We need a small bellows suction cup, complete with its vacuum connection, for pick-and-place robots at a packing firm. They run the machines themselves and pay for every repair. The goods are cartons, blister packs and small bottles. Rough cardboard wears cups out and lets air in, so the cup must seal on it, and a fitter has to change a worn one at the machine by hand, without touching the mounting or the hoses. Plan on 5,000 a year.

Each cup carries 0.35 kg at -60 kPa with a safety factor of two. The ejector can go down to -90 kPa, and a snagged pick may then pull on the cup with 11 N; it has to stay on the tool. Level goods vary by up to 6 mm in height. Others lean by up to 10 degrees when the cup lands, and some are domed, down to 20 mm radius. The clear patch between flaps and labels is only 24 mm across, and nothing hard may touch the goods. The hall is at 10 to 40 °C.

Room on the tool is tight: 25 x 25 mm seen from above with unused openings closed, and 28 mm from the mounting face down to the free lip. Keep it under 15 g, because the arm is fast. The cup hangs from an M5 x 0.8 male fitting with up to 5 mm of thread, which also brings the vacuum. A hose to the next cup, or a gauge, also on M5, must be able to come in from any side. Deliver it with those openings closed.

# The design

**What the picks ask for**

- Hold: 0.35 kg weighs 3.43 N. Twice that at -60 kPa needs 6.87 / 0.06 = 114 mm² of effective area, a circle of 12.1 mm.
- Snag: 11 N straight down on the joint between rubber and metal.
- Lean: at 10°, the edges of a 21 mm lip sit 10.5 x sin 10° = 1.8 mm above and below its middle.
- The rubber wears. The threaded metal part need not, so the two must part by hand.

**Choosing the layout**

| Choice | Taken | Alternative | Why it loses |
|---|---|---|---|
| Folds | two and a half | one and a half | stroke falls from 6.9 to 3.3 mm; 6 is needed |
| | | three and a half | 24.2 + 4.8 = 29.0 mm high; 28 is allowed |
| Rubber | firm folds, soft lip | all firm | a 1 mm lip would be (0.985/0.7)³ = 2.8 times as stiff in bending as the folds, which would close before it beds |
| | | all soft | the folds lose about two thirds of their stiffness and steady the load poorly |
| Cup to metal | snap over a barbed spigot | hollow screw | only 1.5 mm of metal for thread below the cross bores, and a tool must reach in through the cup |
| Side openings | four | two | the block stops at any angle on its thread; four put a port within 45° of any hose, two only within 90° |

**Folds that set force and stroke**

The lip is 21 mm across. Pressed flat it grows to about 21.7 mm, which leaves 1.1 mm all round in the 24 mm patch.

The holding force comes from the upper waist, 12.15 mm inside: 116 mm² x 0.06 = 7.0 N. At -90 kPa it is 10.4 N, close to the 11 N that the joint has to take.

Two crests of 19.8 mm stand 4.8 mm apart, with 0.7 mm walls. Closed, the lip (1.0), its bumps (0.4) and two beads (1.2 each) stack to 3.8 mm. The upper bead's top is 10.7 mm above the lip face, which leaves 6.9 mm before the rubber is squeezed. I set the full stroke at 7.5 mm, with the cone and bumps giving the rest.

The bellows is also guide, hinge and return spring. There are no drives or bearings. Closing it should take about 3 N, an estimate to be tested.

**A lip that beds first**

The lip is 30 Shore A and the folds 60. Its underside slopes at 25° to a flat land 0.4 mm wide. A ball of 20 mm radius lies along that slope to within 0.15 mm. The bellows laps 0.94 mm down inside the lip, so the bond works mainly in shear: 11 N / (π x 13.5 x 0.94 mm²) = 0.28 MPa.

**Keeping metal off the goods**

A ring of four rubber lugs ends 8 mm above the free lip face. The spigot's tip is 1.5 mm higher. A 20 mm dome bulges 0.35 mm in between the lugs, which leaves 1.1 mm before they squash; I estimate 0.2 mm of squash at -90 kPa. Notches 2 mm wide and 1.1 mm deep keep air moving when goods lie on the lugs.

**A joint that seals and pulls off**

The 5.8 mm stem sits in a 5 mm hole and squeezes the neck's 2.85 mm wall by 14%; the upper of two 6.4 mm barbs squeezes it by about 25%. That is the seal. A 6.5 mm flange carries the load: if it took all 11 N, its ledge of 6.8 mm² would press at 1.6 MPa. Seat to flange is 4.6 mm and the free collar is 4.5 mm. Stretching shortens the collar further, so its shoulder snaps in behind the flange.

**The block and its ports**

The block is 15 mm square and 9 mm high. The side ports lie 5 mm below the top. That leaves 1.5 mm of metal under their threads and room for 7 mm washers on the flats. The top port is tapped 6 mm deep for the tool's 5 mm thread. Plug tips end 3.5 mm from the axis, 1 mm clear of that fitting.

In brass the block would weigh about 12.5 g and take the whole past 21 g. In plastic, threads that fitters reopen would wear. Aluminium gives 4 g.

**Pieces and how they are made**

| Piece | Material | Process | What that asks of the shape |
|---|---|---|---|
| Bellows | TPU, 60 Shore A | injection moulding, first shot | two side jaws form the folds; the piece stays on a loose core |
| Lip | polyurethane-based TPE, 30 Shore A | second shot on the same core | a grade that bonds in the melt; a seam next to the waist |
| Block | aluminium 6061-T6, black anodised | turned from bright square bar, then drilled and tapped in one box jig | drawn faces stay as seal lands; opposite ports are one through thread |
| Plug, 4 | nickel-plated brass | bought | M5, 7 mm hexagon |
| Sealing washer, 4 | PA6 | bought on the plug | 7 x 0.5 mm, captive |

At 5,000 a year moulds are justified. Blow moulding could make the folds, but not the thick collar and lugs inside. The finished cup is blown off its core with air: the 11.5 mm mouth must pass core rings of 17.2 mm, a stretch of about half, which this rubber takes.

**Air path**

Air runs from the lip through the notches (about 8.7 mm² together) and the 3.5 mm spigot bore (9.6 mm²) to the crossing bores and the top port. There are no cables. Filter, valve and vacuum switch stay with the host.

**Assembly and service**

1. Screw four plugs with their washers into the side ports at 1 N m; leave the top open.
2. Wet the neck with soapy water, stand the cup lip down on a flat plate and press the spigot in until it snaps.
3. Leak test at -60 kPa.

In service the old cup is pulled off by hand and a new one pressed on in the same way. Block and hoses stay put. For a hose or gauge, one plug comes out with a 7 mm spanner.

**Check against the brief**

| Target | Verdict |
|---|---|
| 0.35 kg, factor two, -60 kPa | 6.95 / 3.43 = 2.03 for a steady vertical pull on a tight, level face, with nothing to spare: a waist moulded 0.1 mm small gives 1.99, so it must be made wider before release. The fast arm's acceleration comes on top and is still to be had from the buyer; sideways pull, leaning goods and cardboard to be tested |
| Seal on rough cardboard | to be tested, and with it how many picks the soft lip lasts |
| Stays on at 11 N | to be tested; estimate 21 N, or 14 N if soft, oily and loose |
| 6 mm height difference | 6.9 mm from first touch to closed folds, so 0.9 mm is left to press the lip onto the lowest goods; sealing there to be tested |
| 10° lean | room for it between 1.8 and 5.1 mm of stroke; sealing to be tested |
| 20 mm dome | shape fits within 0.15 mm; sealing to be tested |
| Nothing hard touches | 1.1 mm clear on the dome, less lug squash; to be tested at -90 kPa |
| 24 mm patch | met on level goods, 21.7 mm pressed flat; to be tested on a 10° face. Flattening the lip takes out its hollow of 3.35 x tan 25° = 1.6 mm and lowers the waist on which it hinges from 7.7 to 6.1 mm, so it swings 6.1 x sin 10° = 1.06 mm aside and reaches 21.7 / 2 + 1.06 = 11.9 mm from the patch's middle. The patch ends at 12 mm, so a small error in the robot's aim could still run the lip onto a flap or label. The buyer must state that error; above 0.1 mm the lip has to be smaller |
| 25 x 25 x 28 mm | met, 22 x 22 x 24.2 mm; with the block turned to its worst angle 2 x √(11² + 3.5²) = 23.1 mm wide |
| Under 15 g | met, about 13 g |
| M5 mounting; ports on any side, closed | met, for side fittings that reach less than 5 mm in; not met for longer ones |
| Cup changed by hand | to be tested; about 27 N to press home |
| 10 to 40 °C | to be tested at the warm end, where the rubber is softest |
| 5,000 a year | met: about 20 per working day, which one mould and one box jig can make |

Weak spots:

- A new cup needs soapy water and a flat plate. A straight dry push doesn't seat it. Whether fitters can work like that at the machine is a question for the buyer.
- On a 10° face only about 3.3 mm of height difference is left.
- A 5 mm thread in the top port covers the upper half of the side bores. Where a side port carries the main flow, the stud should go in no more than about 3 mm.
- A side fitting that reaches 5 mm or more in would meet a stud in the top port. If the buyer's hoses or gauges have such fittings, the block must be wider; their length isn't known yet.
- The plugs weigh about 7 g, more than half the total.
- Domes much tighter than 20 mm could reach the spigot when the rubber is warm and soft.

design.py (build123d, millimetres) builds the pieces and their assembly, and ends with product, the parts list, where each made piece names the folder of its shop programs. Its other words: bodies: what moves as one, the first standing still; joins: how the copies of a body hold; joints: a tree, each at 0 in the pose drawn; springs: their two ends; order: each copy with the way it comes from, and how far; show: about six seconds of the product at work; stands: false if it is held, hung or bolted down; mounted: what a wall, door or bench holds; flexes: a piece that bends as the hinge; part_of: the larger machine; carries: the load of its use; yearly: how many are made in a year; spec: the ratings, loads, sizes and flows of such a product; turn: leaves its place by turning; tools: tool points with their payload.

FILE: design.py
"""Bellows suction cup, 21 mm, two and a half folds, on a block with five M5 ports."""

from math import cos, radians, sin, tan

from build123d import *


# Cup, outside; heights from the lip face
CUP_HEIGHT = 15.2
LIP_D, LIP_RIM, LIP_ANGLE = 21, 0.9, 25
BUMPS, BUMP_CIRCLE, BUMP_D, BUMP_HEIGHT = 6, 18.3, 1.7, 0.4
SEAM_Z = 2.5  # where the soft lip meets the firm bellows
CREST_D, BEAD_R, BEAD_BLEND = 19.8, 0.6, 0.5
LOWER_CREST_Z, FOLD_PITCH = 5.3, 4.8
FLANK_ANGLE, LOWER_WAIST_R, UPPER_WAIST_R = 32, 0.9, 0.7
NECK_D, CONE_ANGLE, NECK_BLEND = 10.7, 39, 1.5
STROKE = 7.5  # the lip then lies flat and the folds on each other
TILT = 15
BELLOWS_SHORE, LIP_SHORE = 60, 30  # Shore A; the lip bends more easily than the folds, so it beds on the work first

# Cup, inside. Vacuum on the 12 mm waist holds 7 N at -60 kPa and 10 N at -90 kPa.
FOLD_WALL, CREST_ROOT_R, WAIST_NOSE_R = 0.7, 0.4, 1.1
MOUTH_D, MOUTH_R, LIP_LAND = 11.5, 0.7, 0.4
TONGUE_D = 13.5  # the bellows laps 1 mm into the lip, so that the bond works in shear
NECK_HOLE, COLLAR_HEIGHT, NECK_LEAD_IN = 5, 4.5, 0.5
ROOF_ANGLE, ROOF_R = 32, 0.5
LUG_D, LUG_BORE, LUG_Z, LUG_DRAFT = 9.4, 7.3, 8, 1  # the lugs keep the work off the spigot
NOTCHES, NOTCH_WIDTH, NOTCH_DEPTH = 4, 2, 1.1  # air passes between the lugs

# Block, of bright square bar; its five ports are M5 x 0.8 female, 6H (ISO 261)
BLOCK_WIDTH, BLOCK_HEIGHT, CORNER_D = 15, 9, 18.5
THREAD_D, PITCH, TAP_DRILL = 5, 0.8, 4.2
COUNTERSINK_D = 5.2
SIDE_PORTS, PORT_DROP = 4, 5
SIDE_THREAD = BLOCK_WIDTH / 2  # opposite ports are one thread, tapped through
TOP_THREAD = 6  # takes a stud or fitting with up to 5 mm of thread
TOP_DRILL_DEPTH, DRILL_POINT = 7.5, 140

# Spigot: it seals by pressing into the collar, 14% of its wall (25% at the barbs).
# Stretched over the stem, the collar is 0.3 shorter than the grip, so its shoulder snaps in behind the flange.
# The cup is wetted with soapy water and pressed on, lip down on a flat plate; it pulls off by hand.
# The nose is short and its mouth wide, so that domed work, which bulges in between the lugs, stays clear of the metal.
SPIGOT_D, SPIGOT_GRIP = NECK_HOLE + 0.8, COLLAR_HEIGHT + 0.1
SPIGOT_BORE, BORE_MOUTH_D = 3.5, 4.4
BARB_D, BARB_LENGTH, BARB_LAND, BARB_DEPTHS = 6.4, 0.7, 0.2, (0.9, 2.4)
FLANGE_D, FLANGE_RIM = 6.5, 0.2  # the flange carries the load
FLANGE_LEAD_IN, LEAD_IN_ANGLE = 0.9, 30  # flat enough that the neck slides on by hand

# Blanking plug, M5 x 0.8 male (ISO 261), for a 7 mm spanner, bought with its sealing washer on; tightened to 1 N m
HEAD_FLATS, HEAD_HEIGHT, HEAD_CHAMFER_ANGLE = 7, 3, 20
SHANK_LENGTH, TIP_CHAMFER = 4.5, 0.5  # five turns in the block; the tip stays 1 mm off a stud in the top port
WASHER_D, WASHER_THICKNESS = 7, 0.5  # the plug beds it down by about a tenth, which is not drawn
WASHER_BORE = 4.5  # snug on the plug's plain neck, and captive between the head and the thread's run-out
RUN_OUT = 0.3  # it ends 0.2 past the port's countersink

UPPER_CREST_Z = LOWER_CREST_Z + FOLD_PITCH
WAIST_Z = LOWER_CREST_Z + FOLD_PITCH / 2
SHOULDER_Z = CUP_HEIGHT - COLLAR_HEIGHT
TONGUE_Z = (LIP_D / 2 - LIP_LAND - TONGUE_D / 2) * tan(radians(LIP_ANGLE))
PORT_Z = BLOCK_HEIGHT - PORT_DROP
PORT_ANGLES = [k * 360 / SIDE_PORTS for k in range(SIDE_PORTS)]
PORT_WAYS = [[round(cos(radians(a))), round(sin(radians(a))), 0] for a in PORT_ANGLES]
SPIGOT_LENGTH = SPIGOT_GRIP + FLANGE_RIM + FLANGE_LEAD_IN
SPIGOT_TIP_D = FLANGE_D - 2 * FLANGE_LEAD_IN * tan(radians(LEAD_IN_ANGLE))
THREAD_START = WASHER_THICKNESS + RUN_OUT
PLUG_AS_SOLD = f"pneumatic blanking plug M{THREAD_D}x{SHANK_LENGTH}, hexagon {HEAD_FLATS}, nickel-plated brass, with captive nylon sealing washer"


def slope(angle):
    return tan(radians(angle))


def at_radius(point, angle, r):
    """The point at radius r on a slanted line of a section, which runs through point (r, z)."""
    return r, point[1] + (r - point[0]) * slope(angle)


def crossing(a, angle_a, b, angle_b):
    """Where two slanted lines of a section meet."""
    r = (b[1] - a[1] + a[0] * slope(angle_a) - b[0] * slope(angle_b)) / (slope(angle_a) - slope(angle_b))
    return at_radius(a, angle_a, r)


def cup_section():
    """Half section of the whole rubber part, lip and bellows."""
    bead = CREST_D / 2 - BEAD_R
    root = bead - (FOLD_WALL / cos(radians(FLANK_ANGLE)) - BEAD_R) / slope(FLANK_ANGLE)
    lean = (SHOULDER_Z - LUG_Z) * slope(LUG_DRAFT)
    rim, land, tongue = (LIP_D / 2, LIP_RIM), (LIP_D / 2 - LIP_LAND, 0), (TONGUE_D / 2, TONGUE_Z)
    low_under, low_over, low_root = (bead, LOWER_CREST_Z - BEAD_R), (bead, LOWER_CREST_Z + BEAD_R), (root, LOWER_CREST_Z)
    up_under, up_over, up_root = (bead, UPPER_CREST_Z - BEAD_R), (bead, UPPER_CREST_Z + BEAD_R), (root, UPPER_CREST_Z)
    neck, lug = (NECK_D / 2, CUP_HEIGHT), (LUG_D / 2 - lean, LUG_Z)
    with BuildSketch() as section:
        with BuildLine():
            # lip
            Polyline(tongue, land, (LIP_D / 2, 0), rim)
            # outside: two waists, two beaded crests, cone and neck
            FilletPolyline(rim, crossing(rim, -LIP_ANGLE, low_under, FLANK_ANGLE), low_under, radius=LOWER_WAIST_R)
            ThreePointArc(low_under, (CREST_D / 2, LOWER_CREST_Z), low_over)
            FilletPolyline(low_over, crossing(low_over, -FLANK_ANGLE, up_under, FLANK_ANGLE), up_under, radius=UPPER_WAIST_R)
            ThreePointArc(up_under, (CREST_D / 2, UPPER_CREST_Z), up_over)
            FilletPolyline(up_over, at_radius(up_over, -CONE_ANGLE, NECK_D / 2), neck, radius=NECK_BLEND)
            # collar, shoulder and lug ring
            Polyline(neck, (NECK_HOLE / 2 + NECK_LEAD_IN, CUP_HEIGHT), (NECK_HOLE / 2, CUP_HEIGHT - NECK_LEAD_IN),
                     (NECK_HOLE / 2, SHOULDER_Z), (LUG_BORE / 2, SHOULDER_Z), (LUG_BORE / 2 + lean, LUG_Z), lug)
            # inside: roof, folds and mouth
            FilletPolyline(lug, at_radius(up_root, -ROOF_ANGLE, LUG_D / 2), up_root,
                           crossing(up_root, FLANK_ANGLE, low_root, -FLANK_ANGLE), low_root,
                           at_radius(low_root, FLANK_ANGLE, MOUTH_D / 2), (MOUTH_D / 2, TONGUE_Z), tongue,
                           radius=[ROOF_R, CREST_ROOT_R, WAIST_NOSE_R, CREST_ROOT_R, MOUTH_R, MOUTH_R])
        make_face()
        # blends from the beads into flanks and cone
        fillet([section.vertices().sort_by_distance(p)[0] for p in (low_under, low_over, up_under, up_over)], BEAD_BLEND)
    return section.sketch


def lip_zone():
    """The part of the section that the soft second shot fills."""
    with BuildSketch() as zone:
        with Locations((TONGUE_D / 2, SEAM_Z)):
            Rectangle(LIP_D / 2, 2 * SEAM_Z, align=(Align.MIN, Align.MAX))
    return zone.sketch


def make_bellows():
    """First shot, of the firm grade."""
    section, zone = cup_section(), lip_zone()
    with BuildPart() as bellows:
        with BuildSketch(Plane.XZ):
            add(section)
            add(zone, mode=Mode.SUBTRACT)
        revolve(axis=Axis.Z)
        # notches between the lugs
        with BuildSketch(Plane.XY.offset(LUG_Z)):
            with PolarLocations((LUG_D + LUG_BORE) / 4, NOTCHES):
                Rectangle(LUG_D - LUG_BORE, NOTCH_WIDTH)
        extrude(amount=NOTCH_DEPTH, taper=LUG_DRAFT, mode=Mode.SUBTRACT)
    return bellows.part


def make_lip():
    """Second shot, of the soft grade."""
    section, zone = cup_section(), lip_zone()
    dome_r = (BUMP_D**2 / 4 + BUMP_HEIGHT**2) / (2 * BUMP_HEIGHT)
    _, bump_z = at_radius((LIP_D / 2, LIP_RIM), -LIP_ANGLE, BUMP_CIRCLE / 2)
    with BuildPart() as lip:
        with BuildSketch(Plane.XZ):
            add(section)
            add(zone, mode=Mode.INTERSECT)
        revolve(axis=Axis.Z)
        # bumps: caps that stand square to the cone, rooted in its wall
        with PolarLocations(BUMP_CIRCLE / 2, BUMPS, start_angle=-90):
            with Locations(Pos(Z=bump_z) * Rot(Y=LIP_ANGLE) * Pos(Z=BUMP_HEIGHT - dome_r)):
                Sphere(dome_r, arc_size1=20, align=None)
    return lip.part


def make_block():
    """Five-port block with its barbed spigot; the origin is the middle of the seat for the neck."""
    barbs = [point for depth in BARB_DEPTHS for point in (
        (SPIGOT_D / 2, -depth), (BARB_D / 2, -depth), (BARB_D / 2, -depth - BARB_LAND), (SPIGOT_D / 2, -depth - BARB_LENGTH))]
    flange = [(SPIGOT_D / 2, -SPIGOT_GRIP), (FLANGE_D / 2, -SPIGOT_GRIP), (FLANGE_D / 2, -SPIGOT_GRIP - FLANGE_RIM),
              (SPIGOT_TIP_D / 2, -SPIGOT_LENGTH)]
    with BuildPart() as block:
        # square body with turned corners
        with BuildSketch():
            Rectangle(BLOCK_WIDTH, BLOCK_WIDTH)
            Circle(CORNER_D / 2, mode=Mode.INTERSECT)
        extrude(amount=BLOCK_HEIGHT)
        # spigot and its air way
        with BuildSketch(Plane.XZ):
            Polygon((0, 0), (SPIGOT_D / 2, 0), *barbs, *flange, (0, -SPIGOT_LENGTH), align=None)
        revolve(axis=Axis.Z)
        with Locations(Pos(Z=-SPIGOT_LENGTH) * Rot(X=180)):
            CounterSinkHole(SPIGOT_BORE / 2, BORE_MOUTH_D / 2, counter_sink_angle=90)
        # side ports
        with Locations(*[Rot(Z=a) * Pos(BLOCK_WIDTH / 2, 0, PORT_Z) * Rot(Y=90) for a in PORT_ANGLES]):
            CounterSinkHole(THREAD_D / 2, COUNTERSINK_D / 2, SIDE_THREAD, 90)
        # top port, which ends in the drill's point
        with Locations((0, 0, BLOCK_HEIGHT)):
            CounterSinkHole(THREAD_D / 2, COUNTERSINK_D / 2, TOP_THREAD, 90)
            Hole(TAP_DRILL / 2, TOP_DRILL_DEPTH)
        with Locations((0, 0, BLOCK_HEIGHT - TOP_DRILL_DEPTH)):
            Cone(0, TAP_DRILL / 2, TAP_DRILL / 2 / slope(DRILL_POINT / 2), align=(Align.CENTER, Align.CENTER, Align.MAX), mode=Mode.SUBTRACT)
    return block.part


def make_plug():
    """Bought hexagon blanking plug; the origin is the middle of the face that bears on the washer."""
    edge = (HEAD_FLATS / 2, HEAD_HEIGHT)
    with BuildPart() as plug:
        # head, with its corners chamfered on the outer face
        with BuildSketch():
            RegularPolygon(HEAD_FLATS / 2, 6, major_radius=False)
        extrude(amount=HEAD_HEIGHT)
        with BuildSketch(Plane.XZ):
            Polygon(edge, at_radius(edge, -HEAD_CHAMFER_ANGLE, HEAD_FLATS), (HEAD_FLATS, HEAD_HEIGHT), align=None)
        revolve(axis=Axis.Z, mode=Mode.SUBTRACT)
        # thread, its run-out, and the neck that carries the washer
        with BuildSketch(Plane.XZ):
            Polygon((0, 0), (0, -SHANK_LENGTH), (THREAD_D / 2 - TIP_CHAMFER, -SHANK_LENGTH), (THREAD_D / 2, TIP_CHAMFER - SHANK_LENGTH),
                    (THREAD_D / 2, -THREAD_START), (WASHER_BORE / 2, -WASHER_THICKNESS), (WASHER_BORE / 2, 0), align=None)
        revolve(axis=Axis.Z)
    return plug.part


def make_sealing_washer():
    """The plug's own washer, which its maker has fitted."""
    with BuildPart() as washer:
        with BuildSketch():
            Circle(WASHER_D / 2)
            Circle(WASHER_BORE / 2, mode=Mode.SUBTRACT)
        extrude(amount=WASHER_THICKNESS)
    return washer.part


if __name__ == "__main__":
    plug, washer = make_plug(), make_sealing_washer()
    ports = [Rot(Z=a) * Pos(BLOCK_WIDTH / 2, 0, CUP_HEIGHT + PORT_Z) * Rot(Y=90) for a in PORT_ANGLES]
    assembly = Compound(children=[
        Location((0, 0, 0)) * make_lip(),  # Lip-1
        Location((0, 0, 0)) * make_bellows(),  # Bellows-1
        Location((0, 0, CUP_HEIGHT)) * make_block(),  # Block-1
        *[port * washer for port in ports],  # Sealing washer
        *[port * Pos(Z=WASHER_THICKNESS) * plug for port in ports],  # Plug
    ])

product = {
    "name": "Bellows suction cup, 21 mm, on a five-port block",
    "yearly": 5000,
    "part_of": "vacuum gripper of a pick-and-place robot",
    "stands": False,
    "mounted": ["Block-1"],
    "pieces": {
        "Block": {"folder": "block", "material": "aluminium 6061-T6", "finish": "black anodised", "threads": [
            {"male": False, "d": THREAD_D, "pitch": PITCH, "from": [0, 0, BLOCK_HEIGHT], "to": [0, 0, BLOCK_HEIGHT - TOP_THREAD]},
            *[{"male": False, "d": THREAD_D, "pitch": PITCH, "from": [x * BLOCK_WIDTH / 2, y * BLOCK_WIDTH / 2, PORT_Z],
               "to": [x * (BLOCK_WIDTH / 2 - SIDE_THREAD), y * (BLOCK_WIDTH / 2 - SIDE_THREAD), PORT_Z]} for x, y, _ in PORT_WAYS]]},
        # Two grades that bond in the melt: TPU of 60 Shore A, and a polyurethane-based TPE of 30 Shore A
        "Bellows": {"folder": "bellows", "material": "TPU", "finish": "#066c18 plastic"},
        "Lip": {"folder": "lip", "material": "TPE", "finish": "#faff26 plastic"},
        "Plug": {"bought": PLUG_AS_SOLD, "material": "brass", "finish": "nickel", "threads": [
            {"male": True, "d": THREAD_D, "pitch": PITCH, "from": [0, 0, -THREAD_START], "to": [0, 0, -SHANK_LENGTH]}]},
        "Sealing washer": {"bought": PLUG_AS_SOLD, "material": "PA6", "finish": "white nylon"},
    },
    "bodies": {"fitting": ["Block-1"], "lip": ["Lip-1"]},
    "joins": [["Bellows-1", "Block-1", "snap"], ["Lip-1", "Bellows-1", "overmould"]],
    # The bellows is guide, hinge and return spring: folds.slide is its stroke, folds.turn its tilt.
    "joints": [{"name": "folds", "type": "turn-slide", "on": "fitting", "moves": "lip", "at": [0, 0, WAIST_Z], "axis": [0, 0, 1], "about": [0, 1, 0],
                "range": {"slide": [0, STROKE], "turn": [-TILT, TILT]}, "flexes": "Bellows-1"}],
    # Only cone and folds shorten, while the neck keeps its height on the spigot
    "springs": [{"copy": "Bellows-1", "from": ["fitting", [0, 0, CUP_HEIGHT]], "to": ["lip", [0, 0, SEAM_Z]]}],
    # Supply: vacuum of -20 to -90 kPa from the host's ejector, at the top port. There are no drives and no electrics.
    "tools": [{"on": "Lip-1", "at": [0, 0, 0], "payload_kg": 0.35}],
    "carries": [{"on": ["Lip-1"], "newtons": 7}],
    "order": [
        {"put": ["Block-1"]},
        *[{"put": [f"Plug-{k}", f"Sealing washer-{k}"], "from": way, "travel": SHANK_LENGTH + 1} for k, way in enumerate(PORT_WAYS, 1)],
        # The lip is moulded onto the bellows, not pushed on
        {"group": "cup", "steps": [{"put": ["Bellows-1"]}, {"put": ["Lip-1"], "from": [0, 0, -1], "travel": SEAM_Z + 1}]},
        {"put": ["@cup"], "from": [0, 0, -1], "travel": SPIGOT_LENGTH + 2},
    ],
    "show": [
        {"move": {"folds.slide": STROKE / 2, "folds.turn": TILT}, "seconds": 1},  # the lip settles on sloping work
        {"move": {"folds.slide": STROKE, "folds.turn": 0}, "seconds": 0.8},  # vacuum closes the folds and lifts it
        {"move": {"folds.slide": STROKE}, "seconds": 0.6},  # it is carried
        {"move": {"folds.slide": 0}, "seconds": 0.6},  # vented, the bellows springs back
        {"move": {"folds.slide": STROKE / 2, "folds.turn": -TILT}, "seconds": 1},  # the next pick slopes the other way
        {"move": {"folds.slide": STROKE, "folds.turn": 0}, "seconds": 0.8},
        {"move": {"folds.slide": STROKE}, "seconds": 0.6},
        {"move": {"folds.slide": 0}, "seconds": 0.6},
    ],
    "spec": {
        "size": [22, 22, 24.2],
        "grams": 13,
        "mates": [["Block-1", "M5"]],
        # The 0.9 bar are vacuum, below the air outside
        "loads": [{"on": "Lip-1", "newtons": 11, "way": [0, 0, -1], "at": [0, 0, 0]}, {"in": "Block-1", "bar": 0.9}],
        "flows": [{"of": "air", "bar": 0.9, "in": [0, 0, 1], "out": [0, 0, CUP_HEIGHT + BLOCK_HEIGHT - 1], "bore": 3}],
    },
}
